Kick-off: tracked cable-burial ROV

Our customer runs a cable-repair ship and has power and telecom cables to lower into the seabed after each repair. It needs a tracked underwater vehicle that swims to the site, finds the cable, crawls along it and buries it. We expect to build two a year. This is a premium product: a lost day at sea costs the customer more than a better part.

What it must do:
- Work at 2,500 m on 150 kW of installed power.
- Dig 1.8 m deep in sand and soft clay, and leave the cable at least 1.4 m down.
- Take cable up to 90 mm thick, live or dead, and never bend it tighter than a 0.9 m radius.
- Crawl at 0.5 m/s, with a mean ground pressure under 10 kPa.
- Pass over stones 350 mm high under its middle.
- Cut and grip a cable of the same size.
- Get its digging gear out of the ground after any single power failure, so that the ship can lift it.

What it must fit:
- The ship supplies 3,000 V, three-phase, 60 Hz, through an armoured umbilical 40 mm thick, which also lifts the vehicle.
- The ship's docking head latches under a 250 mm collar.
- The launch gear is rated for 7.5 t. Allow for 2 g upward and 0.2 g sideways at the collar. The target mass in air is 7,000 kg.
- The deck space is 4.0 m long, 3.4 m wide and 3.3 m high, with everything stowed.

The vehicle lives in salt water and on an open deck, and is serviced by the ship's crew with hand tools. Processes and suppliers are open.

## Design

**What the sea and the ship ask for**

At 2,500 m the pressure is 1,025 × 9.81 × 2,500 = 25 MPa. Only electronics that need air get a pressure housing. Motors, valves and gearboxes are filled with oil held 0.5 bar above the sea. At launch, 7.5 t at 2 g puts 147 kN on the lift point. On the seabed the vehicle must be heavy enough to grip, yet light enough to swim.

**Digging beside a live cable**

A chain cutter would dig harder ground, but its teeth run beside the cable, and its reaction must be held by a vehicle weighing only about 8 kN in the sea. Sand and soft clay suit water jets, so two stainless pipes, the swords, straddle the cable. Each has 14 forward and 6 side nozzles of 8.5 mm. At 8.6 bar water leaves at √(2 × 860,000 / 1,025) = 41 m/s, so 20 nozzles pass about 2,800 L/min before losses. One pump of 2,650 L/min feeds each sword.

The swords turn down 72°. A depressor between them presses the cable down with a polypropylene sole of 1 m radius, in a channel 106 mm wide.

**Legs that change the height**

Fixed legs fail either way. If they are tall enough to clear 350 mm stones, the swords reach only 1.73 m. If they are short enough to dig 1.8 m, only about 280 mm remains under the skids. So each track hangs on a leg that slides 380 mm. Legs down, there are 422 mm under the skids. Legs up, the sword tips reach 2.04 m.

A leg is a 100 mm square stainless tube with 12 mm walls and its cylinder inside. It runs in acetal at two levels 459 mm apart, while the track stands 320 mm outboard. The side force is 320/459 = 0.70 of the track load at each level, so the leg locks only at a friction of 459/(2 × 320) = 0.72. At a friction of 0.2, the 40 kN relief valves yield at 55 kN on the track. The 90 mm axle then carries 55 kN × 0.225 m = 12.4 kN m at its collar, or 173 MPa. On deck a leg lifts about 18 kN before friction.

**Four rocking tracks**

Each pod rocks 23° either way to follow the ground. Its rubber belt is 380 mm wide, and a polyester cord ply holds the pitch of its drive lugs. The wheels are 702 mm apart, so four belts give 4 × 0.702 × 0.38 = 1.07 m² of contact.

A 200 cm³ hydraulic motor sits inside each sprocket. Its rated 500 N m at a radius of 0.2555 m pulls 1.96 kN, or 7.8 kN for all four. That is nearly the vehicle's weight in the sea, so grip sets the limit. The tracks do the pulling while it digs: all four take about 18 L/min of oil, where the four level thrusters would take 210.

**Two power units, kept apart**

One 150 kW unit would be simpler, but its failure would leave the swords in the ground. Two 75 kW motors each drive a pump of 190 L/min at 207 bar, with its own reservoir and valves. Each side works its own cylinder on the swords and on the cable tracker, and can open a bypass on the other side's idle one.

- Sword depth: a cylinder's relief is set to 26 kN. At full depth its lever is 0.237 m, so one gives 6.2 kN m. Two swords weigh about 110 kg in the sea, centred 1.2 m out: 1.3 kN m before soil drag.
- Sword spacing: water pushes with 0.86 MPa on a 120 mm trunnion, 9.7 kN. The 40 mm cylinder gives at least 18 kN.
- Depressor: 9 kN on a lever of at least 0.108 m gives 0.97 kN m.
- Tracker: two cylinders at 20 kN on 0.09 m give 3.6 kN m folded flat. Its estimated 115 kg needs about 1.6 kN m in air.

**Staying light enough to swim**

The foam cores hold 4,716 L at 0.48 kg/L and so lift about 2,570 kg. Polyethylene skins are rotomoulded and filled with syntactic resin; two units a year do not pay for harder tooling. Such mouldings stray by several millimetres, so the sections stand at least 10 mm apart and their fixings have wide holes under large washers.

Four level thrusters steer. Four more stand in ducts canted 30°, each hung on a knee of 110 by 30 mm aluminium bar. A thrust of 2.5 kN acts 0.248 m from the foot's first bolts: 620 N m, or 63 MPa across the holes.

**Frame and lift point**

The frame is welded 6061 box section and 20 mm plate, sawn and laser cut, which needs no tooling. Two half decks leave a tunnel for the swords. A stainless keel plate drops between two girders, which end on solid bars 180 mm deep, cut from 90 mm plate. At the hole in use, the more loaded bar takes about 85 kN and 31.7 kN m. A bar 60 mm wide would reach 98 MPa just where the girders are welded on, and welded 6061 yields at about 110 MPa. The transformer slides in only 16 mm below the aft bar, so the bars gain width and not depth: they are 90 mm wide over the middle 400 mm, for 65 MPa, and taper to 60 mm, for 71 MPa at most. A row of five holes in the keel's head trims the vehicle.

Sideways, 0.2 g at the latch ring is 14.7 kN and 6.1 kN m. A fork with cheeks 164 mm apart turns this into 37 kN of push and pull, which a boxed head passes to two stays.

**Finding and handling the cable**

A folding frame carries two search coils in polypropylene panels on phenolic-laminate booms, so that no closed metal loop surrounds the coils. Two bought arms lift 65 kg at 1.8 m. That payload takes 1.15 kN m of the shoulder's rated 1.6, and the arm's own weight most of the rest. They lift a cable cutter and a gripper, both for 100 mm cable, out of open saddles at the bow.

**Electronics, hoses and cables**

Two aluminium pods of 250 mm hold the computers. At the 200 mm end bores the hoop stress is 2 × 25.1 × 125²/(125² − 100²) = 140 MPa. Valve packs are milled from solid 6061. Tracks, sword depth and thrusters have proportional valves.

The track hoses are clipped to deck and leg with 60 mm of slack. Arm hoses hang in a loop behind the shoulder, and the tools have service loops. Thrusters, pumps, motors, cylinders, arms, lamps and sonars are bought.

**Assembly and service**

Weld the frame, then drop in the keel. The shelf electronics, swords, water pumps and power units follow, then legs, valves, level thrusters and foam. Lift thrusters, rail, tools, tracker and arms come next. Each track pod is built on a bench and slides onto its axle. The umbilical is terminated last. Side beams are bolted, so that a water pump can leave sideways once the fore track pod is off.

**Check against the brief**

- 150 kW: met, 2 × 75 kW. The motors are rated for the ship's 3,000 V and 60 Hz; the voltage lost in the umbilical has to be worked out.
- 2,500 m: to be tested in a pressure chamber.
- Digging depth 1.8 m: met in reach, 2.04 m with the legs up. At 1.8 m about 280 mm remains under the skids, but at full reach only 42 mm, so there they may touch soft ground. Progress in real soil is to be tested.
- Cable 1.4 m down: met in reach, 1.55 m under the sole with the legs up, and 1.4 m with about 190 mm under the skids; how well the cable follows is to be tested.
- Cable of 90 mm and 0.9 m radius: met under the depressor, 106 mm channel and 1.0 m sole. Ahead of it nothing guides the cable's bend down into the trench, so the radius there is to be tested, and a guide added if it falls below 0.9 m.
- Finding live or dead cable: to be tested at sea.
- Cutting and gripping: met, tools for 100 mm.
- 0.5 m/s: met on firm ground, 0.58 m/s at 21.7 rpm.
- 10 kPa mean: met, about 7.5 kPa.
- Stones of 350 mm: met, 422 mm.
- Single failure: missed. If one power unit fails, the other lifts the swords' weight, and soil drag is to be tested. But both sides depend on the umbilical, on one transformer, and on the port pod for telemetry. If any of these loses power, the valves close and the swords stay down. An accumulator must raise them with one cylinder and open the other's bypass, through a valve that springs open when power or telemetry fails. A relief valve must bleed it as the sea's 25 MPa falls away, and on deck the crew must shut it off and drain it, since the stop button would set the swords moving too. Its size at 2,500 m has to be worked out, and its weight will cut the swimming margin.
- Umbilical and collar: met, a 44 mm socket mouth and a 250 mm ring.
- Launch loads: to be proof tested, since the girders are welded to the lift bars where these bend most. The bars reach 71 MPa at the hole in use and 86 MPa at the foremost, and welded 6061 yields at about 110 MPa.
- 7,000 kg: missed. The estimate is 7,400 kg, which leaves 100 kg under the gear's 7.5 t for the accumulator, so the vehicle must be weighed before its first launch. Taking out 400 kg would mean a lighter frame with every load worked out again, so the buyer is asked: may it weigh up to 7.5 t, with the accumulator included?
- Deck space: met with the tracker upright, about 3.5 m long, 3.01 m wide over the idler axles and 2.95 m high.
- Swimming: to be tested, since the margin is thin. Lift is 4 × 2.5 × cos 30° = 8.7 kN against 8.1 kN of weight before the accumulator, with no room for payload. If the accumulator weighs more than about 57 kg in the sea, foam must be added. For long swimming jobs the legs and tracks come off.
- Salt water: not shown. Four 3.5 kg zinc anodes protect the frame and small ones the track pods, but their life must be calculated before release.
- Service with hand tools: to be tried on the first vehicle. Bolts are M20 at most, but a 420 kg power motor also needs lifting gear.
- Cost: not costed.

One trade-off remains: full thrust and full jetting cannot be had together. The water pump takes about 159 L/min of a side's 190, and yields first.

I have not yet drawn the accumulator in the model that follows. I will not release it for building until that is in, the anodes' life is calculated and the buyer has answered on the mass.

design.py (build123d, millimetres) builds the pieces and their assembly, and ends with product, the parts list, where each made piece names the folder of its shop programs. Its other words: bodies: what moves as one, the first standing still; joins: how the copies of a body hold; joints: a tree, each at 0 in the pose drawn; stops: copies that meet at the end of a range; loops: pins that close a linkage; couples: gears, screws, belts and cables; cables: drawn only; order: each copy with the way it comes from, and how far; show: about six seconds of the product at work; digs: goes into the ground; yearly: how many are made in a year; spec: the ratings, loads, sizes and flows of such a product; drives: what moves each axis; tools: tool points with their payload; balances: it walks, flies, swims or balances. Part 1 of 7:

FILE: design.py
"""Tracked cable-burial ROV, 150 kW, 2,500 m. X runs aft, port is -Y; sizes across the vehicle are given for starboard."""

import functools
import math
from collections import namedtuple
from contextlib import contextmanager

from build123d import *


def polar(radius, angle, centre=(0, 0)):
    return centre[0] + radius * math.cos(math.radians(angle)), centre[1] + radius * math.sin(math.radians(angle))


def circle_of(count, radius, first=0, centre=(0, 0)):
    return [polar(radius, first + 360 * k / count, centre) for k in range(count)]


def grid(xs, ys):
    return [(x, y) for x in xs for y in ys]


def both(size, middle=0):
    return middle - size, middle + size


def shifted(places, by):
    return [(x + by[0], y + by[1]) for x, y in places]


# ---- Materials and finishes
ALU, ALU_SHEET, ALU_TUBE = "aluminium 6061-T6", "aluminium 5052-H32", "aluminium 6061-T4"
STAINLESS, ACETAL, PP, HDPE, RUBBER, FR4 = "stainless steel 316", "acetal (POM)", "PP", "HDPE", "rubber NR", "FR4"
NBR, BRONZE = "rubber NBR", "phosphor bronze"
GRP = "phenolic laminate"
BARE, STEEL, GREY, BLACK = "aluminium", "stainless steel", "#6f7174 paint", "#25272c paint"
YELLOW, BLUE, DARK, WHITE, ORANGE = "#e9bb1e plastic", "#5f9fd6 plastic", "#2b2d33 plastic", "#e8e6df plastic", "#d0842c plastic"

# ---- Metric screws: pitch, clearance hole, across flats, hexagon head, nut, socket head, key, large washer (ISO 7093)
PITCH = {3: 0.5, 6: 1, 8: 1.25, 10: 1.5, 12: 1.75, 16: 2, 20: 2.5}
CLEAR = {3: 3.4, 6: 6.6, 8: 9, 10: 11, 12: 13.5, 16: 17.5, 20: 22}
FLATS = {8: 13, 10: 16, 12: 18, 16: 24, 20: 30}
HEAD = {8: 5.3, 10: 6.4, 12: 7.5, 16: 10, 20: 12.5}
NUT = {8: 6.8, 10: 8.4, 12: 10.8, 16: 14.8, 20: 18}
CAP = {3: 5.5, 6: 10, 8: 13, 10: 16, 12: 18}
KEY = {3: 2.5, 6: 5, 8: 6, 10: 8, 12: 10}
WASHER = {12: (13, 37, 3), 16: (17, 50, 3)}
SHOULDERS = {6: (8, 11, 13, 5.5, 4), 10: (12, 16, 18, 9, 6), 12: (16, 18, 24, 11, 8)}  # ISO 7379 by thread: shoulder, thread length, head, its height, key
SHOULDER_HOLE, FLANGE_NUT = {d: size[0] + 0.5 for d, size in SHOULDERS.items()}, (21.8, 1.5, 10)  # M10: flange, its thickness, height
PLATE, BOX_CORNER = 20, 4  # structural aluminium plate; outer radius of box sections
PIN, TRACKER_PIN, PIN_PLAY, PIN_HEAD = 30, 40, 0.2, (10, 6)  # clevis pins; the head's excess and height
KEEPERS = {PIN: (12, 25), TRACKER_PIN: (16, 30)}  # the bolt in a pin's end
PRESS = 0.1  # oversize of acetal bushes; cold water eases it, so each is also captive
EYE, EYE_BUSHES = 30, {30: 34, 40: 44, 50: 55, 70: 75}  # width of a cylinder's eye; its bushes by bore, ISO 3547
X, Y, Z = Vector(1, 0, 0), Vector(0, 1, 0), Vector(0, 0, 1)
CUT = Mode.SUBTRACT

# ---- Main frame: welded box section, two half decks either side of the sword tunnel
HALF_LENGTH, BOX, BOX_WALL, FLOOD_HOLE = 1345, 76, 8, 12
SKID_Z, TOP_Z = 218, 1198  # centres of the bottom and top members
DECK_Z, ROOF_Z, FOAM_Z = SKID_Z + BOX / 2 + PLATE, TOP_Z - BOX / 2, TOP_Z + BOX / 2
OUTER_Y, INNER_Y, END_BEAM_Y = 820, 375, 935
SIDE_Y, TUNNEL_Y = OUTER_Y + BOX / 2, INNER_Y - BOX / 2
END_X, PORCH_X = HALF_LENGTH - BOX / 2, -1645
LEG_XS = (-815, 660)
SHELF_XS, SHELF_Z = (-330, LEG_XS[1], END_X), 760  # equipment shelf over the tunnel
NOSE_ANGLE, NOSE_PLATE = 55, 8
SIDE_BEAM_XS, SIDE_BEAM_ZS, SIDE_BEAM_BOLTS = (-740, 585), (370, 490), grid((-705, 550), (400, 460))
LUG_XS, LUG_REACH = (480, 980), 142  # foam fixings

# ---- Lift point: a keel plate between two girders; its boxed head has a row of holes to trim by
LIFT_X, LIFT_Z, LIFT_HOLES = -200, 2080, (-400, -300, -200, -100, 0)  # -100 hangs it within 2 degrees of level, -200 with a load at the bow
KEEL_XS, KEEL_BOLTS, GIRDER_Z = (-620, 420), grid((-560, -260, 60, 360), (1110, 1190)), 1060
LIFT_BAR = (60, 180)  # the girders end on these solid bars at full depth, for 7.5 t at 2 g
LIFT_BAR_MIDDLE = (30, 200, 240)  # extra width away from the girders, and how far from the middle it is full and ends; the transformer passes below, so they can't be deeper
KEEL_SHIM = 4  # each side of the keel, so that it drops freely between the welded and painted girders; 2 to 6 are cut to suit
GIRDER_FACE = PLATE / 2 + KEEL_SHIM + PLATE
# 0.2 g sideways at the latch ring is 6.1 kN m of roll. The fork's cheeks take it as 37 kN of push and pull in their own planes, and the box leads it to the stays
HEAD_XS, HEAD_Y, HEAD_ZS, HEAD_FLANGE = (LIFT_HOLES[0] - 80, LIFT_HOLES[-1] + 80), 70, both(75, LIFT_Z), 12
CHEEK_R, CHEEK_PLAY, FORK_BASE = 70, 2, 240
FORK_Y = HEAD_Y + CHEEK_PLAY + PLATE
KEEL_STAY, KEEL_STAY_ZS, STAY_BEAM = 60, (1830, HEAD_ZS[0]), (40, 60)  # under the head, in the seam of the foam
KEEL_STAY_FOOT = (660, FOAM_Z - STAY_BEAM[1] / 2)
LIFT_PIN, SOCKET_Z, SOCKET_D, SOCKET_BASE, SOCKET_TOP = 60, 2200, 150, 30, 330
SOCKET_SLEEVE, CORES_HOLE, CORES_BEND = 80, (56, 72), 88  # the cores turn under the cone, and leave by a hole of this size and height
CONE, SOCKET_BOLTS = ((84, 150), (44, 275)), [polar(59, way * angle) for way in (1, -1) for angle in range(45, 136, 30)]

# ---- Feet of the units on deck and shelf
POWER_AT, POWER_FEET = (300, 598, 480), grid((120, 820), both(150))
WATER_PUMP_AT, WATER_PUMP_FEET = (-540, 660, 610), grid(both(150), both(95))
SWORD_PIVOT, SADDLE_YS = (-1100, 440), (430, 750)
SWIVEL_FEET, ANODE_XS, ANODE_Y, ANODE_BOLTS = grid(both(112), SADDLE_YS), (-80, 980), 815, both(150)
ARM_AT, ARM_FEET = (-1455, 640), grid(both(72), both(80))
TRAY_FEET = grid((-1600, -1440), (440,))
POD_AT, POD_FEET = (20, 168), grid(both(280), both(80))
TRANSFORMER_AT, TRANSFORMER_FEET = (470, 0), grid(both(110), both(235))
JUNCTION_AT, JUNCTION_SIZE = (940, 0), (270, 380, 100)
CONTROL_AT, CONTROL_SIZE = (1188, 230), (150, 130, 130)

# ---- Legs: square tubes with the cylinder inside. Each slides in an acetal guide, and by two wings in a gib that is open toward the axle
# Guide and gib are 459 apart and the track is 320 outboard: at a friction of 0.2 the 40 kN reliefs open at 55 kN, and a leg would lock only at 0.72
LEG, LEG_WALL, LEG_Y, LEG_ZS, LEG_STROKE = 100, 12, 940, (270, 1160), 380
GUIDE_Z, GIB_Z, GUIDE_LAYERS, GUIDE_PLAY = 735, DECK_Z, 2, 0.4  # each liner lies in its shelves, between two plates
GUIDE, GUIDE_PLATES, GUIDE_BOLTS, LEG_POST = 120, (6, 10), grid(both(78), both(50)), 100  # the posts behind the legs are solid, and this wide
WING_X, WING_TOP, LINER = 95, 700, 10
GIB_MOUTH, GIB_X, GIB_Y, GIB_BOLTS = 66, 140, 18, grid(both(126), [-40]) + grid(both(88), [0])
LEG_PIN_ZS, LEG_BORE, LEG_ROD = (500, 1200), 50, 28
LEG_LUG_X, LEG_BOSS = 26, 50
# A track's hoses are clipped to the deck's edge, level with the middle of the leg's stroke, and to the leg
CLIP, CLIP_REACH, HOSE_TAB, DECK_CLIP, LEG_CLIP = (30, 20, 4), 32, 12, -490, (-85, 79)  # bore, width, band; screw to hose; X from the leg, and height over the axle

# ---- Track pods: X aft along the pod, Y outboard from the belt's middle
TRACK_Y, ROCK_Z, ROCK, WHEEL_R, VANES = 1260, 420, 23, 250, 16
BELT_WIDTH, BELT_WALL, RIB, RIB_COUNT = 380, 14.5, (22, 18), 48
CORD_PLY = (4, 7)  # its faces, from the inside of the belt
LUG, LUG_EYE, LUG_COUNT = (42, 56, 35), (22, 14), 30  # hollow lugs inside the belt, which guide and drive it
CORD_R = WHEEL_R + sum(CORD_PLY) / 2
LUG_PITCH = 2 * math.pi * CORD_R / VANES  # along the cord, the same for belt and drive ring
WHEEL_X = (LUG_COUNT - VANES) * LUG_PITCH / 4
BAR_Y, BAR_HALF, BAR_NOSE, EAR_Z = 200, 92, -460, 215
PIVOT_BOLTS, EAR_HOLE, SIGHT_HOLE = grid(both(58), both(66)), (75, [(0, 145)]), (115, [(200, 0)])
AXLE, AXLE_COLLAR, BUSH_D, BUSH_FLANGE, PIVOT_TUBE = 90, 100, 100, 5, 120
PIVOT_HOLE, PIVOT_SEAT = BUSH_D + 0.5, 62
PIVOT_FLANGE_R, PIVOT_FLANGE_PLAY = 20, 0.3  # the pivot tube is bolted to both side bars by welded flanges, so that the rock stop holds the outer bar too
# The stop is a stepped pin, welded into the leg, in a curved slot of the inner bar's ear: 40 kN on one wheel is 86 kN on it, and 90 MPa at its root
STOP_D, STOP_ROOT, STOP_R, STOP_PLAY, STOP_EAR = 60, 84, 150, 0.5, (150, 125)
SLOT_XS, SLOT_HALF, BLOCK = (-420, -180), 35, (60, 30)
TENSION_SLEEVE, BRIDGE = (36, 95), 8  # the sleeve is the nut of the tensioner, and bears on a bridge across the end of the slot
DISC, DISC_YS, DISC_HOLES, DISC_TIES, IDLER_HUB = 25, (45, 165), circle_of(8, 190), circle_of(8, 200, 22.5), 120
DISC_BOLTS, HUB_COLLAR = circle_of(2, 72, 90), 165
IDLER_BEARING, IDLER_BEARING_Y, END_FLOAT, AXLE_SEAL = (40, 68, 19), 145.5, 0.05, (37, 183, 185.7)  # 32008; floor and flanks of an O-ring's groove
VANE, RING, VANE_R, RING_YS, RING_RS = 8, 10, 205, both(50), (145, 235)
VANE_DIP, VANE_WEB, DRIVE_RING, TOOTH = WHEEL_R - LUG[2] - 5, 50, 15, 44  # the lugs lie over the vanes, and the teeth between them
HUB_D, HUB_YS, MOTOR_SHAFT, SHAFT_LENGTH = 140, (55, 160), 40, 82
DRIVE_HUB, DRIVE_FLANGE, DRIVE_BOLTS = 82, (130, 15), circle_of(6, 53)  # stainless, to take the key and run in the bush
MOTOR_BOLTS, HOUSING_BOLTS = circle_of(4, 78, 45), circle_of(4, 55, 45)
MOTOR_PORTS = -242  # they face the pivot
JOURNAL, SPROCKET_BUSH = 60, (70, 24)  # the sea lubricates it, so it needs no seal
POD_ANODE, BAR_ANODE_AT, RING_ANODE_AT = (50, 20), (200, -58), polar(190, 180 / VANES)  # bushes and bearings part a pod from the frame's anodes
BEARING_FIT, HUB_WASHER = 0.05, 6  # seats in aluminium are P7
CAGE_RELIEF, HUB_COMPENSATOR = (60, 4), (50, 90)  # the hub bears on the cups only
HOOP, HOOP_X, HOOP_Z, HOOP_R, KEEPER_BOLTS = 20, 65, 335, 45, both(25)

# ---- Buoyancy: rotomoulded skins filled with syntactic foam; each flank is in three sections
FOAM_YS, FOAM_TOP, FOAM_R, SEAM_X = (700, 1450), 2000, 200, 400
# Mouldings of this size stray by 4 to 8 mm. So the sections stand apart, and whatever is bolted to several has wide holes under large washers
SEAM_GAP, TIE_SLEEVE, WIDE = 10, (50, 30), {12: 22, 16: 30}
SKIN, SEAM_R = 6, 15  # the edges at the seams are rounded so that the skin stays even
DUCT_X, DUCT_D, DUCT_CANT, DUCT_Z, DUCT_BLEND = 733, 400, 30, 1290, 30  # the axis leaves the flank at DUCT_Z
DUCT_AXIS = Z.rotate(Axis.X, DUCT_CANT)
DUCT_AT = Vector(DUCT_X, FOAM_YS[1], DUCT_Z) + DUCT_AXIS * 380
TIE_RODS, RECESS, RECESS_Y = grid(both(340), (1374, 1862)), 90, 1385
CENTRE_XS, CENTRE_YS = (14, 1240), (30, FOAM_YS[0] - SEAM_GAP)
FOAM_DENSITY = 0.48  # kg a litre

# ---- Guard rail
RAIL, RAIL_WALL, RAIL_BEND, RAIL_Y, RAIL_ZS = 50, 4, 125, 1425, (2200, 2530)
RAIL_XS = (1230, -510, -1050, -1830)  # stern, kink, top of the slope, bow
RAIL_PATH = [(RAIL_XS[0], 0, RAIL_ZS[0]), *((x, RAIL_Y, RAIL_ZS[k // 2]) for k, x in enumerate(RAIL_XS)), (RAIL_XS[3], 0, RAIL_ZS[1])]
FOOT, FOOT_BOLTS = 10, (-135, -80)  # bolts lie behind the tube that stands on the foot
POST_XS, POST_Y, STRUT_FOOT, STRUT_KNEE = (-445, 445, 1078), 1265, (-1175, 900), -1700
POST_RUN = Vector(0, RAIL_Y - POST_Y, RAIL_ZS[0] - FOAM_TOP - FOOT)
STRUT_RUN = Vector(STRUT_KNEE - STRUT_FOOT[0], 0, RAIL_ZS[1] - FOAM_TOP - FOOT)
POST_LEAN, STRUT_LEAN = POST_RUN.get_angle(Z), STRUT_RUN.get_angle(Z)

# ---- Fittings on the foam's end faces: outriggers that guide the raised booms, and sensor brackets
OUTRIGGER, OUTRIGGER_Y, OUTRIGGER_Z, OUTRIGGER_LENGTH = (150, 50, 6), 1062, 1600, 725
OUTRIGGER_BOLTS, OUTRIGGER_RIBS, PAD_BOLTS = grid((965, 1098), both(60, OUTRIGGER_Z)), (180, 360, 540), both(35)
OUTRIGGER_HOLES = (14, (250, 320))  # in the web: size, and from the foot
BRACKET_Y, BRACKET_Z, BRACKET_BOLTS = 1190, 1440, [(1228, 1500), (1152, 1640), (1228, 1640)]
THRUSTER_FOOT_BOLTS = grid(both(30, DUCT_X), [745]), grid(both(30, DUCT_X), [640])  # in the corner and in the centre section

# ---- Cable tracker: X aft and Z along the booms, from the pivot
TRACKER_PIVOT, TRACKER_LEAN, TRACKER_FOLD = (-1520, 780), 15, 90
BOOM, BOOM_WALL, BOOM_X, BOOM_Y, BOOM_ZS, CROSS_ZS = 100, 6, -450, 945, (-60, 2310), (1150, 2260)
FACE_X, BOOM_INSIDE = BOOM_X - BOOM / 2, BOOM_Y - BOOM / 2
GUSSET, GUSSET_BOLTS, CRANK, FOLD_ANCHOR = 10, grid(both(22, BOOM_X), (-10, 220)), (-92, -92), (-1030, 680)
BRACE, BRACE_ENDS, BOOM_PORT, BOOM_PORT_ZS = 50, ((-150, 60), (-366, 1040)), 44, (1300, 1940)
FACING_Z, FACING_BOLTS, TOP_BOLTS = 272, grid([BOOM_X], (440, 1000, 1060)), grid([BOOM_X + 22], (1620, 2160))
FISH, FISH_BOLTS_Y = 6, both(52)
SLEEVE, SLEEVE_HOLE = (14, 11), 14.5  # every bolt through the tracker's plastic is tightened on a sleeve
CORNER_BOLTS = [(0, 0), (0, 155), (0, 290), (-115, 0), (-225, 0), (-105, 115)]  # across and up from the corner: boom, bar, panel
PANEL_Y, PANEL_SIZE, PANEL_LAYER, PANEL_BOLT_Z = 447, (890, 1006), 25, 115
WINDOW, WINDOW_AT, WINDOW_CORNER = (372, 432), (211, 237), 96
COIL, COIL_GROOVE, COIL_CORNER = (838, 950), (14, 6), 40
FOLD_BORE, FOLD_ROD, FOLD_STROKE, FOLD_BOSS, TRACKER_BUSH = 50, 28, 190, (60, 42), 50
CHEEK_Y, CARRIER_Y, STUB_ZS = SIDE_Y + PLATE / 2, 1022, (420, 787)

# ---- Bumper hoods round the tone sensors
HOOD_AT, HOOD_R, HOOD, HOOD_TAIL, HOOD_YS = (-1890, 590), 235, 10, 200, (CARRIER_Y + PLATE / 2, 1440)
HOOD_BAR, HOOD_BAR_XS, HOOD_SCREW_YS, HOOD_PORT = 40, (40, 160), (60, 350), (90, 345, 20)  # sight hole: size, from the inner edge, degrees down
HOOD_BARS = shifted(grid(HOOD_BAR_XS, both(HOOD_R - HOOD - HOOD_BAR / 2)), HOOD_AT)
HOOD_SIDE_PORT, TONE_SENSOR_Y = (90, 30), 1290

# ---- Jet swords, cradle and depressor: X aft and Z up from the sword pivot
SWORD, SWORD_WALL, SWORD_LENGTH, SWORD_Y, SWORD_GAP, SWORD_DEPTH = 114.3, 10, 2434, 135, 360, 72
SWORD_SLIDE = (SWORD_GAP + SWORD) / 2 - SWORD_Y
TRUNNION, TRUNNION_YS = 120, (70, 505)
CUTTING_JETS, SIDE_JETS, NOZZLE_BORE, JET_SLOT = range(620, 2400, 135), range(760, 2400, 320), 8.5, 44
CRADLE_Y, CRADLE, SLIDE_RAIL, SLIDE_RAIL_AT, TOP_BAR, TOP_BAR_AT = 307, 12, 70, polar(300, 23), 50, (0, 190)
RAIL_BUSH, CIRCLIP, DEPRESSOR_HUB = 80, (76.5, 2.65, 2.5), 100  # circlip DIN 471: groove, its width, ring
SPREAD_AT, SPREAD_BORE, SPREAD_ROD, COLLAR = {"port": (-45, 107), "starboard": (45, 107)}, 40, 22, 18
DEPTH_Y, DEPTH_ANCHOR, DEPTH_BORE, DEPTH_ROD, DEPTH_STROKE = 283, (375, 685), 63, 36, 360
DEPRESSOR_LENGTH, DEPRESSOR_LUG, DEPRESSOR_LIFT, DEPRESSOR_BORE = 1990, (218, 137), 20, 32
SHOE_R, SHOE_AT, SHOE_ARC, SHOE_LEGS = 1000, (1322, 678), (-20, 53), (620, 20)  # the sole bends the cable no tighter than this; its centre, arc, lead-in and toe
SHOE, SHOE_WIDTH, SHOE_CHEEK, SHOE_BOLTS = 10, 106, 45, (520, 1000, 1480, 1920)  # a channel this wide and deep, for cable to 100
SWIVEL, SWIVEL_BORE, SWIVEL_YS, SWIVEL_BUSH, SEAL_Y, BUSH_SEAL = 170, 140, (TUNNEL_Y, 760), 144, 470, (138, 450, 455.4)
PIPE, PIPE_WALL, FLANGE, FLANGE_BOLTS, GASKET, DISCHARGE_X = 139.7, 6.5, 210, circle_of(4, 89, 45), 2, 220  # DN 125 pipe
SUCTION_Y, RISER_Y, RISER_TOP, VOLUTE_R = 115, 240, 270, 220  # from the water pump's centre

# ---- Thrusters: Z from the duct's middle toward the motor, pylon toward +X
THRUSTER_DS, THRUSTER_HALF, PROPELLER, PYLON_X, PYLON_BOLTS = (370, 306), 75, 300, 100, grid(both(28), (225, 295))
BLADE = ((25, 52, 14, 55), (85, 100, 9, 34), (PROPELLER / 2 - 11, 116, 5, 21))  # radius, chord, thickness, pitch angle
RIM_RIVETS, DUCT_COVER, DUCT_COVER_SCREWS = 18, (100, (5, 55), 3), grid(both(13), (13, 47))  # a cover on each side of the duct: width, from and to, height; screws by angle and Z
GUARD, GUARD_SCREWS, MESH_RINGS, MESH_BAR = 6, circle_of(6, 172), (40, 72, 102, 132, 162), 6
LEVEL_THRUSTER, LEVEL_AXIS = Vector(1040, 1275, ROOF_Z - PLATE - PYLON_X), Vector(1, -1, 0).normalized()
UPRIGHT_THRUSTER, HANGER, HANGER_WIDTH = DUCT_AT - DUCT_AXIS * 10, 30, 110  # the hanger bears 2.5 kN either way

# ---- Power units: Z aft from the motor's flange, X up
MOTOR_SIZE, BELL_LENGTH, BELL_BOLTS, PUMP_BOLTS, PUMP_PILOT = (350, 950), 150, circle_of(4, 140, 45), circle_of(4, 81, 45), 127  # SAE C, ISO 3019-1
BELL, BELL_END, BELL_PORTS = (220, 190), 34, (-65, -95)  # full of the motor's oil, so that no shaft seal faces the sea; filler and bleed plug
SPIGOT, SPIGOT_SEAL = 12, (2.35, 4, 3)  # groove depth and width, cord
PUMP_LENGTH, RELIEF_SIZE, RELIEF_BOLTS = 290, (110, 50), grid(both(38), both(38))
PUMP_DRAIN = (-50, 88)

# ---- Oil-filled cases: valve packs, pump controls and the termination box
CASE_WALL, CASE_CORNER, LID, LID_PITCH, LID_SEAL = 26, 12, 10, 66, (19, 4, 2.3, 3)  # seal: from the edge, groove width and depth, cord
PACK_SIZE, PACK_XS, PACK_Y, PACK_Z, PACK_FLOOR, PLUG_DROP = (250, 270, 170), (-170, 395, 1000), 818, 1005, 105, 35
PACK_VALVES, THRUSTER_VALVES, CONTROL_VALVES = grid((-76, 76, -38, 38, 0), both(80)), grid(both(30), both(80)), grid(both(22), [0])
PACK_FUNCTIONS = {"port": (10, 7, 4), "starboard": (10, 8, 4)}  # the stations in use; the others have a cavity plug and blanked ports
METERED = (0, 2, 5)  # the stations of pack 2 that have proportional valves: both tracks and the sword depth
REGULATED = len(THRUSTER_VALVES) + len(CONTROL_VALVES)  # so many of a driver board's channels, from the first on, regulate their valve's current; METERED lies among them
PROPORTIONAL_OHMS, SOLENOID_OHMS = 40, 60  # coils at 20 C; a proportional one reaches its full current even when hot
# A cartridge's seals part its cavity into chambers. From the floor down: service port A, pressure, tank, and port B at the tip. Each seal has a reamed land
# (diameter, depth) narrower than the one before, so that none is pushed past a cross hole; seat is the recess of the O-ring under the head
Cavity = namedtuple("Cavity", "floor thread pitch seat mouth lands nose port bore aside a pressure tank tip")
SOLENOID = Cavity(PACK_FLOOR, 20, 1.5, 22, 28, ((16.5, 47), (15, 66)), 12, 14, 9, 9, 22, 40, 59, 73)
PROPORTIONAL = Cavity(PACK_FLOOR, 27, 2, 29.5, 28, ((23.5, 51), (21.5, 74)), 19, 22, 12, 16, 21, 42, 65, 80)
PILOT = Cavity(78, 20, 1.5, 22, 30, ((15, 48),), 12, 14, None, 9, None, 23, 41, 54)
SEAT_DEPTH, REAM = 2.5, 0.5  # a land is drilled this much smaller and deeper
FINE, ADAPTERS, OIL_PORT = 1.5, {14: (22, 19, 7), 22: (28, 27, 14)}, 14  # pitch of ports and connectors; adapters by thread: length, across flats, bore
PORTS, SPOT_FACE = {14: (21, 12), 22: (28, 14)}, 1  # ISO 9974-1 ports by thread: spot face, and the length of the ISO 9974-2 stud, whose soft seal bears on that face
JUNCTION_FLOOR, PENETRATOR, GLAND, EARTH_AT = 25, 25, 36, (75, -110)
BOARD_SIZE, BOARD_HOLES, BOARD_LIFT = (150, 110, 1.6), grid((-70, 0, 70), both(50)), 10
SUPPLY_PLUG, SENSOR_PLUG, BUS_PLUGS, BANK_PLUGS, BOARD_PLUG = (-66, -26), (22, -49), grid((56, 66), [-20]), grid((-44, 0, 44), [41]), 7.5
RESERVOIR, RESERVOIR_AT, FILTER, FILTER_Z = (180, 300), (130, 690), (100, 260), 950
DRAIN_BLOCK, DRAIN_Z, DRAIN_SCREWS, DRAIN_PORTS = (40, 40, 200), 985, 85, (-54, -18, 18, 54)  # on the aft leg post; it gathers the motors' leakage
COMPENSATOR, COMPENSATORS_AT = (120, 330), ((-340, 466), (-190, 428), (-40, 466))  # staggered so that their feet pass, and clear of the tracks' hoses

# ---- Electronics pods, one atmosphere
POD_D, POD_BORE, POD_LENGTH, POD_CAP, POD_Z = 250, 200, 480, (30, 30), SHELF_Z + 145
POD_SCREWS, POD_MOUNTS, CHASSIS_BOLTS = circle_of(4, 113, 45), circle_of(2, 100, 90), both(45)
MODULE_SIZE, MODULE_ZS, CHASSIS_X = (90, 110, 150), (110, -45), -50
SUPPLY_SIZE, SUPPLY_SCREWS = (150, 110, 55), grid(both(67), both(40))  # on the blank cap, which gives its heat to the sea
PLUG_THREAD, PLUG_SHANK, POD_PLUGS, POD_PORT = 16, 18, circle_of(6, 50, 30) + [(0, 0)], (80, 0)  # the last takes the fibre, or the depth sensor

# ---- Seven-function arms: X ahead and Z up from the base; each link is drawn about its own joint
SHOULDER, UPPER_ARM, FOREARM_X, ROLL_DROP, WRIST_DROP, HAND_DROP, FINGER_DROP = (50, 150), 780, 200, 170, 500, 215, 62
SHOULDER_RAM = (polar(90, -60), (50, 400))  # pins on the turret and on the upper arm, from the shoulder
ELBOW_RAM = (polar(80, 68), (-60, -450))  # from the elbow
WRIST_RAM = ((45, 0), (15, 275))  # from the wrist
ARM_PIN, RAM_PIN, INNER_CHEEK, OUTER_CHEEK, FINGER_X, JAW_STROKE = 20, 25, (15.3, 34), (34.3, 48), 32, 14

# ---- Cameras, lamps, sonars and their mounts
EARS, PAD = 55, 15  # half the pitch of the M8 screws of every small instrument; the pads that they go into
BOTTLE, BOTTLE_AT, BOTTLE_PLUGS = (80, 240), (-1295, 380), grid(both(15), both(15))  # junction bottles under the bow beam
CAMERA, LAMP, PROFILER, BEACON, SONAR, TONE_SENSOR = (80, 170), (72, 100), (96, 200), (64, 340), (104, 230), (80, 280)
PAN_TILT_REACH, PROFILER_AT, TILT_DROP, TILT_HALF, PAN_TILT_RANGE = 275, (185, 135), 175, 68, 135
BOW_BOOM_X, SONAR_AT, BOW_CAMERA_AT = -1870, (-1690, 1262), (-1450, 1300)
BEACON_Y, BEACON_Z, OUTRIGGER_CAMERA_X = 665, 1670, -1960
LAMP_SHELF_Y, LAMP_PITCH, LAMP_REACH, STERN_LAMP_Y, ROTATOR_X = 330, 80, 80, 598, 1210

# ---- Tool tray across the bow
TRAY_XS, TRAY_Y, TRAY = (PORCH_X, -1400), 480, 12
BASKET_RIB_YS, BASKET_RODS = range(-300, 301, 150), ((-1722, 370), (-1730, 435), (-1716, 500))
CUTTER_AT, GRIPPER_AT, TOOL_FEET = (-1545, -150), (-1530, 230), grid(both(75), both(70))
HOLDER, HOLDER_Y, HOLDER_PLAY, TOOL_LIFT, CORD_HOLE = 12, 35, 0.5, 170, 12  # each tool only rests in two open saddles, and is lifted out
CUTTER_D, CUTTER_Z, CUTTER_HORN, GRIPPER_X, GRIPPER_ZS, GRIPPER_HORN = 180, 315, (125, 355), 85, (110, 270), (120, 240)
HANDLE, CUTTER_HANDLE, GRIPPER_HANDLE = (19, 120), (-220, 0, 330), (-250, 0, 270)  # T-bars for the arms' jaws, ISO 13628-8

# ---- Features

def outline(*corners):
    """A face inside corners (x, y), or (x, y, radius) where they are rounded."""
    marks = []
    for k, corner in enumerate(corners):
        here, radius = Vector(corner[:2]), sum(corner[2:])
        back, on = ((Vector(corners[(k + step) % len(corners)][:2]) - here).normalized() for step in (-1, 1))
        half = math.radians(back.get_angle(on)) / 2
        reach = radius / math.tan(half)
        marks.append((here + back * reach, here + (back + on).normalized() * (radius / math.sin(half) - radius), here + on * reach))
    return joined(marks)


def wrapped(*circles):
    """The face that a taut band takes round circles (x, y, radius), listed anticlockwise."""
    def normal(a, b):
        return math.degrees(math.atan2(b[1] - a[1], b[0] - a[0]) - math.acos((a[2] - b[2]) / math.dist(a[:2], b[:2])))
    marks = []
    for k, circle in enumerate(circles):
        start = normal(circles[k - 1], circle)
        sweep = (normal(circle, circles[(k + 1) % len(circles)]) - start) % 360
        marks.append([Vector(polar(circle[2], start + sweep * share, circle)) for share in (0, 0.5, 1)])
    return joined(marks)


def joined(arcs):
    """A face from three-point arcs, with lines between them."""
    edges = []
    for (a, b, c), following in zip(arcs, arcs[1:] + arcs[:1]):
        if (a - c).length > 1e-6:
            edges.append(Edge.make_three_point_arc(a, b, c))
        if (c - following[0]).length > 1e-6:
            edges.append(Edge.make_line(c, following[0]))
    return Face(Wire(edges))


def oblong(xs, ys, radius=0):
    return outline((xs[0], ys[0], radius), (xs[1], ys[0], radius), (xs[1], ys[1], radius), (xs[0], ys[1], radius))


def disc(d, at=(0, 0)):
    return Pos(*at) * Face(Wire.make_circle(d / 2))


def layer(faces, z0, z1, mode=Mode.ADD):
    """Extrudes faces from z0 to z1."""
    extrude([Pos(0, 0, z0) * face for face in (faces if isinstance(faces, list) else [faces])], z1 - z0, dir=Z, mode=mode)


def cheeks(face, y0, y1, mode=Mode.ADD, pair=True):
    """Extrudes a face drawn in X and Z from y0 to y1, and its mirror image."""
    extrude([Pos(0, y, 0) * (Plane.XZ * face) for y in (y0, -y1)[:1 + pair]], y1 - y0, dir=Y, mode=mode)


def plate(face, thickness, *holes, windows=()):
    """A plate about z = 0, with windows and (diameter, places) patterns of through holes."""
    layer(face, *both(thickness / 2))
    cuts = [*windows, *(disc(d, at) for d, places in holes for at in places)]
    if cuts:
        layer(cuts, *both(thickness), CUT)


def block(xs, ys, zs, mode=Mode.ADD):
    with Locations((xs[0], ys[0], zs[0])):
        Box(xs[1] - xs[0], ys[1] - ys[0], zs[1] - zs[0], align=Align.MIN, mode=mode)


def rods(d, starts, along, length, mode=Mode.ADD):
    with Locations(*(Plane(start, z_dir=along).location for start in starts)):
        Cylinder(d / 2, length, align=(Align.CENTER, Align.CENTER, Align.MIN), mode=mode)


def bores(d, starts, along, depth):
    rods(d, starts, along, depth, CUT)


def drilled(d, starts, along, depth):
    """Blind holes that end in the drill's point."""
    hole = Solid.revolve(Plane.XZ * outline((0, 0), (d / 2, 0), (d / 2, depth), (0, depth + 0.3 * d)), 360, Axis.Z)
    with Locations(*(Plane(start, z_dir=along).location for start in starts)):
        add(hole, mode=CUT)


def tapped(d, starts, along, depth, fine=None):
    """Blind threads, drilled two pitches deeper."""
    pitch = fine or PITCH[d]
    bores(d, starts, along, depth)
    drilled(round(d - pitch + 0.01, 1), starts, along, depth + 2 * pitch)


def turned(*profile, mode=Mode.ADD):
    """Revolves a half section of (diameter, z) corners about Z."""
    revolve(Plane.XZ * outline(*((d / 2, *rest) for d, *rest in profile)), Axis.Z, mode=mode)


def tube(d, bore, z0, z1):
    turned((bore, z0), (d, z0), (d, z1), (bore, z1))


def box_section(width, wall, length):
    layer(oblong(both(width / 2), both(width / 2), BOX_CORNER), 0, length)
    layer(oblong(both(width / 2 - wall), both(width / 2 - wall)), 0, length, CUT)


def mitre(z, angle, keep):
    """Cuts an end off through the axis at z, higher toward +X by angle."""
    split(bisect_by=Plane((0, 0, z), z_dir=Z.rotate(Axis.Y, -angle)), keep=keep)


def level(places, z):
    return [(x, y, z) for x, y in places]


def upright(places, y):
    return [(x, y, z) for x, z in places]


def clevis_pin(grip, pin=PIN):
    """Head on z = 0, shank down through the grip, lead-in and thread for the keeper bolt."""
    d, end, head, (thread, length) = pin - PIN_PLAY, -grip - 0.5, pin + PIN_HEAD[0], KEEPERS[pin]
    turned((0, end), (d - 2, end), (d, end + 1), (d, 0), (head, 0), (head, PIN_HEAD[1] - 1), (head - 2, PIN_HEAD[1]), (0, PIN_HEAD[1]))
    tapped(thread, [(0, 0, end)], Z, length)


def flanged_bush(bore, d, length, flange, thick):
    """Flange above z = 0, body below it, lead-ins at both ends."""
    turned((bore, -length), (d - 1, -length), (d, 0.5 - length), (d, 0), (flange, 0), (flange, thick), (bore + 1, thick), (bore, thick - 0.5))


def eye(pin, d, bushed):
    rods(d, [(0, -EYE / 2, 0)], Y, EYE)
    bores(EYE_BUSHES[pin] if bushed else pin, [(0, -EYE, 0)], Y, 2 * EYE)


def barrel(bore, rod, stroke, pin=PIN, bushed=False):
    """A cylinder's barrel along +Z from its eye, with neck and gland."""
    floor = pin + 20
    end = floor + stroke + 45
    turned((0, pin - 6), (EYE - 2, pin - 6), (EYE - 2, pin + 10), (bore + 10, pin + 14), (bore + 10, end), (rod + 0.1, end), (rod + 0.1, end - 20), (bore + 0.1, end - 20), (bore + 0.1, floor), (0, floor))
    eye(pin, 2 * pin, bushed)


def ram(bore, rod, closed, foot_pin=PIN, pin=PIN, bushed=False):
    """Rod and piston along +Z from the rod's eye; closed is the shortest distance between the pins."""
    end = closed - foot_pin - 20
    turned((0, pin / 2 + 3), (rod, pin / 2 + 3), (rod, end - 25), (bore, end - 25), (bore, end), (0, end))
    eye(pin, pin + 25, bushed)


def threads(d, starts, along, depth, male=False, pitch=None):
    return [{"male": male, "d": d, "pitch": pitch or PITCH[d], "from": Vector(p), "to": Vector(p) + along * depth} for p in starts]


def thread_holes(listed):
    for thread in listed:
        bores(thread["d"], [thread["from"]], thread["to"] - thread["from"], (thread["to"] - thread["from"]).length)


# ---- Standard fasteners, all A4 stainless and fitted with locking compound

def make_bolt(d, length):
    with BuildPart() as bolt:
        with BuildSketch():
            RegularPolygon(FLATS[d] / 2, 6, major_radius=False)
        extrude(amount=HEAD[d])
        rods(d, [(0, 0, 0)], -Z, length)
    return bolt.part


def make_screw(d, length):
    with BuildPart() as screw:
        turned((0, -length), (d, -length), (d, 0), (CAP[d], 0), (CAP[d], d), (0, d))
        with BuildSketch(Plane.XY.offset(d)):
            RegularPolygon(KEY[d] / 2, 6, major_radius=False)
        extrude(amount=-0.55 * d, mode=CUT)
    return screw.part


def make_button_screw(d, length):
    with BuildPart() as screw:
        turned((0, -length), (d, -length), (d, 0), (1.75 * d, 0), (1.75 * d, 0.15 * d), (1.3 * d, 0.42 * d), (0.8 * d, 0.55 * d), (0, 0.55 * d))
        with BuildSketch(Plane.XY.offset(0.55 * d)):
            RegularPolygon(0.3 * d, 6, major_radius=False)
        extrude(amount=-0.33 * d, mode=CUT)
    return screw.part


def make_set_screw(d, length):
    with BuildPart() as screw:
        turned((0, -length), (d - 2.5, -length), (d, 1.25 - length), (d, 0), (0, 0))
        with BuildSketch():
            RegularPolygon(d / 4, 6, major_radius=False)
        extrude(amount=-d / 2, mode=CUT)
    return screw.part


def make_nut(d):
    with BuildPart() as nut:
        with BuildSketch():
            RegularPolygon(FLATS[d] / 2, 6, major_radius=False)
            Circle(d / 2, mode=CUT)
        extrude(amount=NUT[d])
    return nut.part


def make_thin_nut(d):
    with BuildPart() as nut:
        with BuildSketch():
            RegularPolygon(FLATS[d] / 2, 6, major_radius=False)
            Circle(d / 2, mode=CUT)
        extrude(amount=d / 2)
    return nut.part


def flanged_head(d):
    flange, thick, high = FLANGE_NUT
    with BuildSketch() as hexagon:
        RegularPolygon(FLATS[d] / 2, 6, major_radius=False)
    extrude(hexagon.sketch, high)
    turned((0, 0), (flange, 0), (flange, thick), (FLATS[d] - 1, 2 * thick), (0, 2 * thick))


def make_flange_nut(d):
    with BuildPart() as nut:
        flanged_head(d)
        bores(d, [(0, 0, 0)], Z, FLANGE_NUT[2])
    return nut.part


def make_flange_bolt(d, length):
    with BuildPart() as bolt:
        flanged_head(d)
        rods(d, [(0, 0, 0)], -Z, length)
    return bolt.part


def make_shoulder_screw(d, length):
    """For plastics: it is tightened on its shoulder, and stays tight when they creep."""
    with BuildPart() as screw:
        shoulder, thread, head, high, key = SHOULDERS[d]
        turned((0, -length - thread), (d, -length - thread), (d, -length), (shoulder, -length), (shoulder, 0), (head, 0), (head, high), (0, high))
        with BuildSketch(Plane.XY.offset(high)):
            RegularPolygon(key / 2, 6, major_radius=False)
        extrude(amount=-0.55 * high, mode=CUT)
    return screw.part


def make_washer(d):
    with BuildPart() as washer:
        tube(WASHER[d][1], WASHER[d][0], 0, WASHER[d][2])
    return washer.part


def make_stud(d, length):
    with BuildPart() as stud:
        rods(d, [(0, 0, 0)], -Z, length)
    return stud.part


def eye_bush(bore):
    tube(EYE_BUSHES[bore] + 0.04, bore + 0.1, *both(EYE / 2))


def make_pin_bush():
    with BuildPart() as bush:
        eye_bush(PIN)
    return bush.part


# ---- Main frame

def member(length):
    """Box section along Z, with a flooding hole near each end."""
    box_section(BOX, BOX_WALL, length)
    bores(FLOOD_HOLE, upright(grid([0], {min(70, length / 2), max(length - 70, length / 2)}), -BOX), Y, 2 * BOX)


def make_skid():
    with BuildPart() as skid:
        box_section(BOX, BOX_WALL, HALF_LENGTH - PORCH_X)
        mitre(BOX / 2 * math.tan(math.radians(NOSE_ANGLE)), -NOSE_ANGLE, Keep.TOP)
        bores(FLOOD_HOLE, upright(grid([0], (200, 2800)), -BOX), Y, 2 * BOX)
    return skid.part


def make_skid_tie():
    with BuildPart() as tie:
        member(OUTER_Y - INNER_Y - BOX)
    return tie.part


def make_nose_plate():
    with BuildPart() as nose:
        plate(oblong(both(66), (TUNNEL_Y, SIDE_Y), 5), NOSE_PLATE, (24, grid([0], (450, 550, 650, 750))))
    return nose.part


def make_deck():
    with BuildPart() as deck:
        plate(oblong((PORCH_X, HALF_LENGTH), (TUNNEL_Y, SIDE_Y), 5), PLATE,
              (16, shifted(POWER_FEET, POWER_AT) + shifted(WATER_PUMP_FEET, WATER_PUMP_AT) + shifted(SWIVEL_FEET, (SWORD_PIVOT[0], 0))),
              (12, shifted(ARM_FEET, ARM_AT) + TRAY_FEET), (10, [(x + bolt, ANODE_Y) for x in ANODE_XS for bolt in ANODE_BOLTS]),
              windows=[oblong(xs, (480, 720), 40) for xs in ((-320, 340), (720, 1050))])
        tapped(8, [(x + DECK_CLIP, SIDE_Y, 0) for x in LEG_XS], -Y, 16)
    return deck.part


def make_post():
    with BuildPart() as post:
        member(ROOF_Z - DECK_Z)
    return post.part


def make_leg_post():
    """Along +Z from the deck, X outboard."""
    with BuildPart() as post:
        block(both(BOX / 2), both(LEG_POST / 2), (0, ROOF_Z - DECK_Z))
        tapped(8, [(-BOX / 2, 0, z - DECK_Z) for z in both(DRAIN_SCREWS, DRAIN_Z)], X, 18)
    return post.part


def make_shelf_post():
    with BuildPart() as post:
        member(SHELF_Z - PLATE - DECK_Z)
    return post.part


def make_shelf_beam():
    with BuildPart() as beam:
        member(2 * TUNNEL_Y)
    return beam.part


def case_feet(size):
    return grid(both(size[0] / 2 - 22), both(size[1] / 2 - 22))


def make_shelf():
    with BuildPart() as shelf:
        plate(oblong((SHELF_XS[0] - BOX / 2, HALF_LENGTH), both(TUNNEL_Y - 2), 5), PLATE,
              (12, shifted(TRANSFORMER_FEET, TRANSFORMER_AT)), (CLEAR[10], shifted(case_feet(JUNCTION_SIZE), JUNCTION_AT)),
              *((CLEAR[10], shifted(POD_FEET, (POD_AT[0], way * POD_AT[1])) + shifted(case_feet(CONTROL_SIZE), (CONTROL_AT[0], way * CONTROL_AT[1]))) for way in (1, -1)),
              windows=[oblong((-180, 220), both(260), 30), oblong((400, 540), both(170), 30), oblong((860, 1020), both(130), 30),
                       *(oblong(both(42, CONTROL_AT[0]), both(22, way * CONTROL_AT[1]), 20) for way in (1, -1))])
    return shelf.part


def make_top_rail():
    with BuildPart() as rail:
        member(2 * END_X - BOX)
    return rail.part


def make_end_beam():
    with BuildPart() as beam:
        member(2 * END_BEAM_Y)
    return beam.part


HALF_SPAN = OUTER_Y - BOX / 2 - GIRDER_FACE  # from a girder to its top rail


def make_cross_beam():
    with BuildPart() as beam:
        member(HALF_SPAN)
    return beam.part


def make_stay_beam():
    with BuildPart() as beam:
        block(both(STAY_BEAM[0] / 2), both(STAY_BEAM[1] / 2), (0, HALF_SPAN))
        bores(CLEAR[20], [(-STAY_BEAM[0], 0, KEEL_STAY_FOOT[0] - GIRDER_FACE)], X, 2 * STAY_BEAM[0])
    return beam.part


def make_lift_bar():
    with BuildPart() as bar:
        half, end, (extra, full, slope) = LIFT_BAR[0] / 2, OUTER_Y - BOX / 2, LIFT_BAR_MIDDLE
        cheeks(outline((-half, -end), (half, -end), (half, -slope), (half + extra, -full), (half + extra, full), (half, slope), (half, end), (-half, end)), *both(LIFT_BAR[1] / 2), pair=False)
    return bar.part


def make_anode():
    with BuildPart() as anode:
        block(both(ANODE_BOLTS[1] + 18), both(20), (0, 5))
        cheeks(outline((-125, 0), (125, 0), (115, 35, 8), (-115, 35, 8)), *both(30), pair=False)
        bores(CLEAR[10], level(grid(ANODE_BOLTS, [0]), 0), Z, 5)
    return anode.part


def make_girder():
    with BuildPart() as girder:
        plate(oblong((LEG_XS[0] - BOX / 2, LEG_XS[1] + BOX / 2), (GIRDER_Z, FOAM_Z)), PLATE, (CLEAR[20], KEEL_BOLTS))
    return girder.part


def make_foam_lug():
    with BuildPart() as lug:
        plate(outline((-50, 0), (50, 0), (36, LUG_REACH + 36, 15), (-36, LUG_REACH + 36, 15)), PLATE, (WIDE[16], [(0, LUG_REACH)]))
    return lug.part


def make_side_beam_tab():
    with BuildPart() as tab:
        x0 = LEG_XS[0] + LEG_POST / 2
        plate(oblong((0, 90), SIDE_BEAM_ZS, 3), PLATE, (12, [(x - x0, z) for x, z in SIDE_BEAM_BOLTS[:2]]))
    return tab.part


def make_side_beam():
    with BuildPart() as beam:
        plate(oblong(SIDE_BEAM_XS, SIDE_BEAM_ZS, 10), PLATE, (CLEAR[12], SIDE_BEAM_BOLTS), (8, [(x + ear, z) for x, z in COMPENSATORS_AT for ear in both(ears(COMPENSATOR))]))
    return beam.part


# ---- Lift point and umbilical termination

RED_OXIDE = "#5a4038 paint"

def make_keel_plate():
    with BuildPart() as keel:
        x0, x1 = KEEL_XS
        plate(outline((x0, GIRDER_Z, 20), (x1, GIRDER_Z, 20), (x1, FOAM_Z + 60, 100), (HEAD_XS[1] + 30, HEAD_ZS[1], 30), (HEAD_XS[0] - 30, HEAD_ZS[1], 30), (x0, FOAM_Z + 60, 100)),
              PLATE, (CLEAR[20], KEEL_BOLTS), (LIFT_PIN + 1, grid(LIFT_HOLES, [LIFT_Z])),
              windows=[outline((x0 + 200, FOAM_Z + 80, 50), (x1 - 220, FOAM_Z + 80, 50), (LIFT_HOLES[-1], LIFT_Z - 480, 50), (LIFT_HOLES[0] + 80, LIFT_Z - 480, 50))])
    return keel.part


def make_keel_shim():
    with BuildPart() as shim:
        plate(oblong(KEEL_XS, (GIRDER_Z, FOAM_Z), 20), KEEL_SHIM, (CLEAR[20] + 2, KEEL_BOLTS))
    return shim.part


def make_head_side():
    with BuildPart() as side:
        plate(oblong(HEAD_XS, HEAD_ZS), PLATE, (LIFT_PIN + 1, grid(LIFT_HOLES, [LIFT_Z])))
    return side.part


def make_head_flange():
    with BuildPart() as flange:
        plate(oblong(HEAD_XS, (PLATE / 2, HEAD_Y - PLATE)), HEAD_FLANGE)
    return flange.part


def make_keel_stay():
    with BuildPart() as stay:
        low, high = KEEL_STAY_ZS
        plate(wrapped((HEAD_Y + 9, high - 1, 1), (PLATE / 2 + 1, high - 1, 1), (PLATE / 2 + 1, low, 1), (*KEEL_STAY_FOOT, KEEL_STAY / 2)), PLATE, (CLEAR[20], [KEEL_STAY_FOOT]))
    return stay.part


def make_lift_cheek():
    with BuildPart() as cheek:
        plate(outline((-CHEEK_R, -CHEEK_R, CHEEK_R), (CHEEK_R, -CHEEK_R, CHEEK_R), (CHEEK_R, SOCKET_Z - LIFT_Z), (-CHEEK_R, SOCKET_Z - LIFT_Z)), PLATE, (LIFT_PIN + 1, [(0, 0)]))
    return cheek.part


def make_lift_socket():
    """The armour wires are broomed out and potted in the cone, from below."""
    with BuildPart() as socket:
        (wide, narrow), foot = CONE, SOCKET_BASE + SOCKET_SLEEVE
        turned((wide[0], foot), (SOCKET_D, foot), (SOCKET_D, 200), (100, 250), (100, SOCKET_TOP - 1), (98, SOCKET_TOP), (narrow[0], SOCKET_TOP), narrow, wide)
        tapped(12, level(SOCKET_BOLTS, foot), Z, 23)
    return socket.part


def make_socket_sleeve():
    with BuildPart() as sleeve:
        tube(SOCKET_D, CONE[0][0], SOCKET_BASE, SOCKET_BASE + SOCKET_SLEEVE)
        bores(CORES_HOLE[0], [(0, 0, CORES_HOLE[1])], X, SOCKET_D)
        bores(CLEAR[12], level(SOCKET_BOLTS, SOCKET_BASE), Z, SOCKET_SLEEVE)
    return sleeve.part


def make_socket_base():
    with BuildPart() as base:
        spigot, top = CONE[0][0] - 0.2, SOCKET_BASE + 5
        turned((0, 0), (FORK_BASE, 0), (FORK_BASE, SOCKET_BASE), (spigot, SOCKET_BASE), (spigot, top - 1), (spigot - 2, top), (0, top))
        bores(CLEAR[12], level(SOCKET_BOLTS, 0), Z, SOCKET_BASE)
    return base.part


def make_armour_cone():
    with BuildPart() as cone:
        wide, narrow = CONE
        turned((40, wide[1]), wide, narrow, (40, narrow[1]))
    return cone.part


def make_lift_pin():
    with BuildPart() as pin:
        end, head = -2 * FORK_Y - 0.5, LIFT_PIN + 16
        turned((0, end), (LIFT_PIN - 2, end), (LIFT_PIN, end + 1), (LIFT_PIN, 0), (head, 0), (head, 10), (0, 10))
        tapped(16, [(0, 0, end)], Z, 26)
    return pin.part


def make_end_cap():
    with BuildPart() as cap:
        plate(disc(AXLE + 14), 8, (CLEAR[16], [(0, 0)]))
    return cap.part


def make_latch_ring():
    """The docking head's latches close under this ring."""
    with BuildPart() as ring:
        turned((100.2, 0), (250, 0), (250, 20), (236, 40), (236, 70), (100.2, 70))
        tapped(12, level(circle_of(4, 90, 45), 70), -Z, 24)
    return ring.part


def make_bend_restrictor():
    with BuildPart() as collar:
        turned((60, 0), (236, 0), (236, 170), (220, 200), (110, 200), (60, 80))
        bores(SHOULDER_HOLE[12], level(circle_of(4, 90, 45), 0), Z, 30)
        bores(26, level(circle_of(4, 90, 45), 30), Z, 170)
        for x, y in circle_of(4, 1):
            bores(25, level([(118 * x, 118 * y)], 90), Vector(-x, -y), 25)
    return collar.part


# ---- Legs

def round_post(reach):
    """The inboard edge of a shelf, from -X to +X, which is notched for the post."""
    back, face, half = OUTER_Y - BOX / 2 - LEG_Y, SIDE_Y - LEG_Y, LEG_POST / 2
    return (-reach, face, 20), (-half - 22, back), (-half, back), (-half, face), (half, face), (half, back), (half + 22, back), (reach, face, 20)


def make_leg_shelf():
    with BuildPart() as shelf:
        plate(outline(*round_post(100), (100, 88, 20), (-100, 88, 20)), PLATE, (CLEAR[8], GUIDE_BOLTS), windows=[oblong(both(GUIDE / 2 + 0.15), both(GUIDE / 2 + 0.15), 10)])
    return shelf.part


def gib_slot(off, radius, mouth=GIB_MOUTH):
    """The outline that lies this far off the wings and the leg's back, from the +X lip round to the -X lip."""
    half = [(mouth, PLATE - LEG / 2 + off), (WING_X + off, PLATE - LEG / 2 + off, radius), (WING_X + off, -LEG / 2 - off, radius)]
    return *half, *((-x, *rest) for x, *rest in reversed(half))


def make_gib_shelf():
    with BuildPart() as shelf:
        plate(outline(*round_post(GIB_X), (GIB_X, GIB_Y, 20), (GIB_MOUTH, GIB_Y, 5), *gib_slot(LINER + 0.15, 8), (-GIB_MOUTH, GIB_Y, 5), (-GIB_X, GIB_Y, 20)), PLATE, (CLEAR[8], GIB_BOLTS))
    return shelf.part


def make_gib_liner():
    with BuildPart() as liner:
        plate(outline(*reversed(gib_slot(LINER, 9)), *gib_slot(GUIDE_PLAY, 0.5)), PLATE)
    return liner.part


def gib_plate(thickness, hole):
    plate(outline((-GIB_X, -76, 16), (GIB_X, -76, 16), (GIB_X, GIB_Y, 20), (GIB_MOUTH, GIB_Y, 5), *gib_slot(3, 3), (-GIB_MOUTH, GIB_Y, 5), (-GIB_X, GIB_Y, 20)), thickness, (hole, GIB_BOLTS))


def make_gib_plate():
    with BuildPart() as clamp:
        gib_plate(GUIDE_PLATES[0], CLEAR[8])
    return clamp.part


def make_gib_nut_plate():
    with BuildPart() as clamp:
        gib_plate(GUIDE_PLATES[1], 8)
    return clamp.part


def make_leg_guide():
    with BuildPart() as guide:
        plate(oblong(both(GUIDE / 2), both(GUIDE / 2), 11), PLATE, windows=[oblong(both(LEG / 2 + GUIDE_PLAY), both(LEG / 2 + GUIDE_PLAY), 3)])
    return guide.part


def guide_plate(thickness, hole):
    plate(oblong(both(94), both(76), 16), thickness, (hole, GUIDE_BOLTS), windows=[oblong(both(LEG / 2 + 3), both(LEG / 2 + 3), 6)])


def make_guide_plate():
    with BuildPart() as clamp:
        guide_plate(GUIDE_PLATES[0], CLEAR[8])
    return clamp.part


def make_guide_nut_plate():
    with BuildPart() as clamp:
        guide_plate(GUIDE_PLATES[1], 8)
    return clamp.part


def make_leg_lug():
    with BuildPart() as lug:
        reach = LEG_Y - SIDE_Y
        heel = -LEG / 2 - 6  # it runs down the post, behind the leg
        plate(outline((-reach, -120), (heel, -100), (heel, -34, 10), (34, -34, 34), (34, 34, 34), (-reach, 34)), PLATE, (PIN, [(0, 0)]))
    return lug.part


def make_leg():
    with BuildPart() as leg:
        box_section(LEG, LEG_WALL, LEG_ZS[1] - LEG_ZS[0])
        bores(AXLE, [(0, -LEG, ROCK_Z - LEG_ZS[0])], Y, 2 * LEG)
        bores(LEG_BOSS, [(-LEG, 0, LEG_PIN_ZS[0] - LEG_ZS[0])], X, 2 * LEG)
        bores(STOP_D, [(0, LEG / 2, ROCK_Z + STOP_R - LEG_ZS[0])], -Y, LEG_WALL)
    return leg.part


def make_leg_wing():
    with BuildPart() as wing:
        block(both((WING_X - LEG / 2) / 2), both(PLATE / 2), (0, WING_TOP - LEG_ZS[0]))
    return wing.part


def make_hose_tab():
    with BuildPart() as tab:
        plate(outline((0, -18), (0, 18), (-LEG / 2 - LEG_CLIP[0] + 18, 18, 8), (-LEG / 2 - LEG_CLIP[0] + 18, -18, 8)), HOSE_TAB, (8, [(-LEG / 2 - LEG_CLIP[0], 0)]))
    return tab.part


def make_hose_clip():
    """On z = 0, with its screw at the origin; the hose runs along X."""
    with BuildPart() as clip:
        d, wide, thick = CLIP
        rods(d + 2 * thick, [(-wide / 2, CLIP_REACH, d / 2 + thick)], X, wide)
        block(both(wide / 2), (-wide / 2, CLIP_REACH), (0, thick))
        bores(d, [(-wide, CLIP_REACH, d / 2 + thick)], X, 2 * wide)
        bores(CLEAR[8], [(0, 0, 0)], Z, thick)
    return clip.part


def make_leg_boss():
    """Carries the pin close to the cylinder's eye."""
    with BuildPart() as boss:
        tube(LEG_BOSS, PIN, 0, (LEG - EYE) / 2 - 1)
    return boss.part


def make_pod_axle():
    with BuildPart() as axle:
        length = TRACK_Y + BAR_Y + PLATE + BUSH_FLANGE + 0.3 - LEG_Y + LEG / 2
        rods(AXLE, [(0, 0, 0)], Z, length)
        tapped(16, [(0, 0, length)], -Z, 26)
    return axle.part


def make_axle_collar():
    with BuildPart() as collar:
        tube(AXLE_COLLAR, AXLE + 0.2, 0, TRACK_Y - BAR_Y - PLATE - BUSH_FLANGE - 0.3 - LEG_Y - LEG / 2)
    return collar.part


def make_leg_pin():
    with BuildPart() as pin:
        clevis_pin(LEG)
    return pin.part


def make_lug_pin():
    with BuildPart() as pin:
        clevis_pin(2 * LEG_LUG_X + PLATE)
    return pin.part


LEG_NAME = "hydraulic cylinder 50/28 x 380, 207 bar, with stroke transducer, lock valves and reliefs set to 40 kN"  # a leg yields in a hard landing


def make_leg_cylinder_barrel():
    with BuildPart() as cylinder:
        barrel(LEG_BORE, LEG_ROD, LEG_STROKE)
    return cylinder.part


def make_leg_cylinder_rod():
    with BuildPart() as rod:
        ram(LEG_BORE, LEG_ROD, LEG_PIN_ZS[1] - LEG_PIN_ZS[0])
    return rod.part


# ---- Track pods

def side_bar(ear, *holes, windows=()):
    """Both side bars: tension slot in front, pivot and its bolts in the middle, and an ear for the belt keeper, of these half widths at root and top."""
    tail = WHEEL_X + BAR_HALF
    (x0, x1), (root, top) = SLOT_XS, ear
    plate(outline((BAR_NOSE, 32 - BAR_HALF), (BAR_NOSE + 32, -BAR_HALF), (tail, -BAR_HALF, BAR_HALF), (tail, BAR_HALF, BAR_HALF), (root, BAR_HALF, 10), (top, EAR_Z, 4), (-top, EAR_Z, 4),
                  (-root, BAR_HALF, 10), (BAR_NOSE + 32, BAR_HALF), (BAR_NOSE, BAR_HALF - 32)),
          PLATE, (PIVOT_HOLE, [(0, 0)]), (CLEAR[12], PIVOT_BOLTS), *holes,
          windows=[*windows, outline((x0, -SLOT_HALF - 0.3, 2), (x1, -SLOT_HALF - 0.3, 2), (x1, -10), (-110, -10, 10), (-110, 10, 10), (x1, 10), (x1, SLOT_HALF + 0.3, 2), (x0, SLOT_HALF + 0.3, 2))])
    tapped(8, [(x, EAR_Z, 0) for x in KEEPER_BOLTS], -Y, 18)


def make_outer_bar():
    with BuildPart() as bar:
        side_bar((62, 85), EAR_HOLE, SIGHT_HOLE, (95.3, [(WHEEL_X, 0)]), (8, shifted(HOUSING_BOLTS, (WHEEL_X, 0))))
    return bar.part


def make_inner_bar():
    swing = ROCK - math.degrees(STOP_PLAY / STOP_R)
    with BuildSketch() as slot:
        SlotArc(Edge.make_three_point_arc(*(polar(STOP_R, 90 + angle) for angle in (-swing, 0, swing))), STOP_D + 2 * STOP_PLAY)
    with BuildPart() as bar:
        side_bar(STOP_EAR, (130, [(WHEEL_X, 0)]), (8, [BAR_ANODE_AT]), windows=slot.faces())
    return bar.part


def make_motor_tube():
    with BuildPart() as housing:
        tube(170, 150, 0, BAR_Y - PLATE)
    return housing.part


def make_motor_ring():
    with BuildPart() as ring:
        plate(disc(196), PLATE, (125.5, [(0, 0)]), (12, MOTOR_BOLTS))
    return ring.part


def make_track_motor():
    with BuildPart() as motor:
        turned((0, -190), (118, -190), (118, -15), (125, -15), (125, 0), (184, 0), (184, 16), (100, 16), (96, HUB_YS[0] - 5), (MOTOR_SHAFT + 10.1, HUB_YS[0] - 5), (MOTOR_SHAFT + 10.1, -40), (0, -40))
        bores(CLEAR[12], level(MOTOR_BOLTS, 0), Z, 16)
        block(both(34), both(38), (-255, -190))  # counterbalance valves
        rods(18, [(-34, y, MOTOR_PORTS) for y in (-24, 0, 24)], -X, 18)  # 37 degree flare ports: A, drain and B
    return motor.part


def make_track_motor_shaft():
    with BuildPart() as shaft:
        y0, y1 = HUB_YS[0], HUB_YS[0] + SHAFT_LENGTH
        turned((0, -39.9), (MOTOR_SHAFT + 10, -39.9), (MOTOR_SHAFT + 10, y0), (MOTOR_SHAFT - 0.02, y0), (MOTOR_SHAFT - 0.02, y1 - 1), (MOTOR_SHAFT - 2, y1), (0, y1))
        block((15, 23), both(5.98), (y0 + 6, y1 - 6))  # key DIN 6885 12 x 8 x 70
        bores(12, [(0, 0, y1)], -Z, 24)
    return shaft.part


KEY_END = HUB_YS[0] + SHAFT_LENGTH + 1


def make_sprocket_hub():
    with BuildPart() as hub:
        tube(HUB_D, DRIVE_HUB, *HUB_YS)
        tapped(10, level(DRIVE_BOLTS, HUB_YS[1]), -Z, 23)
    return hub.part
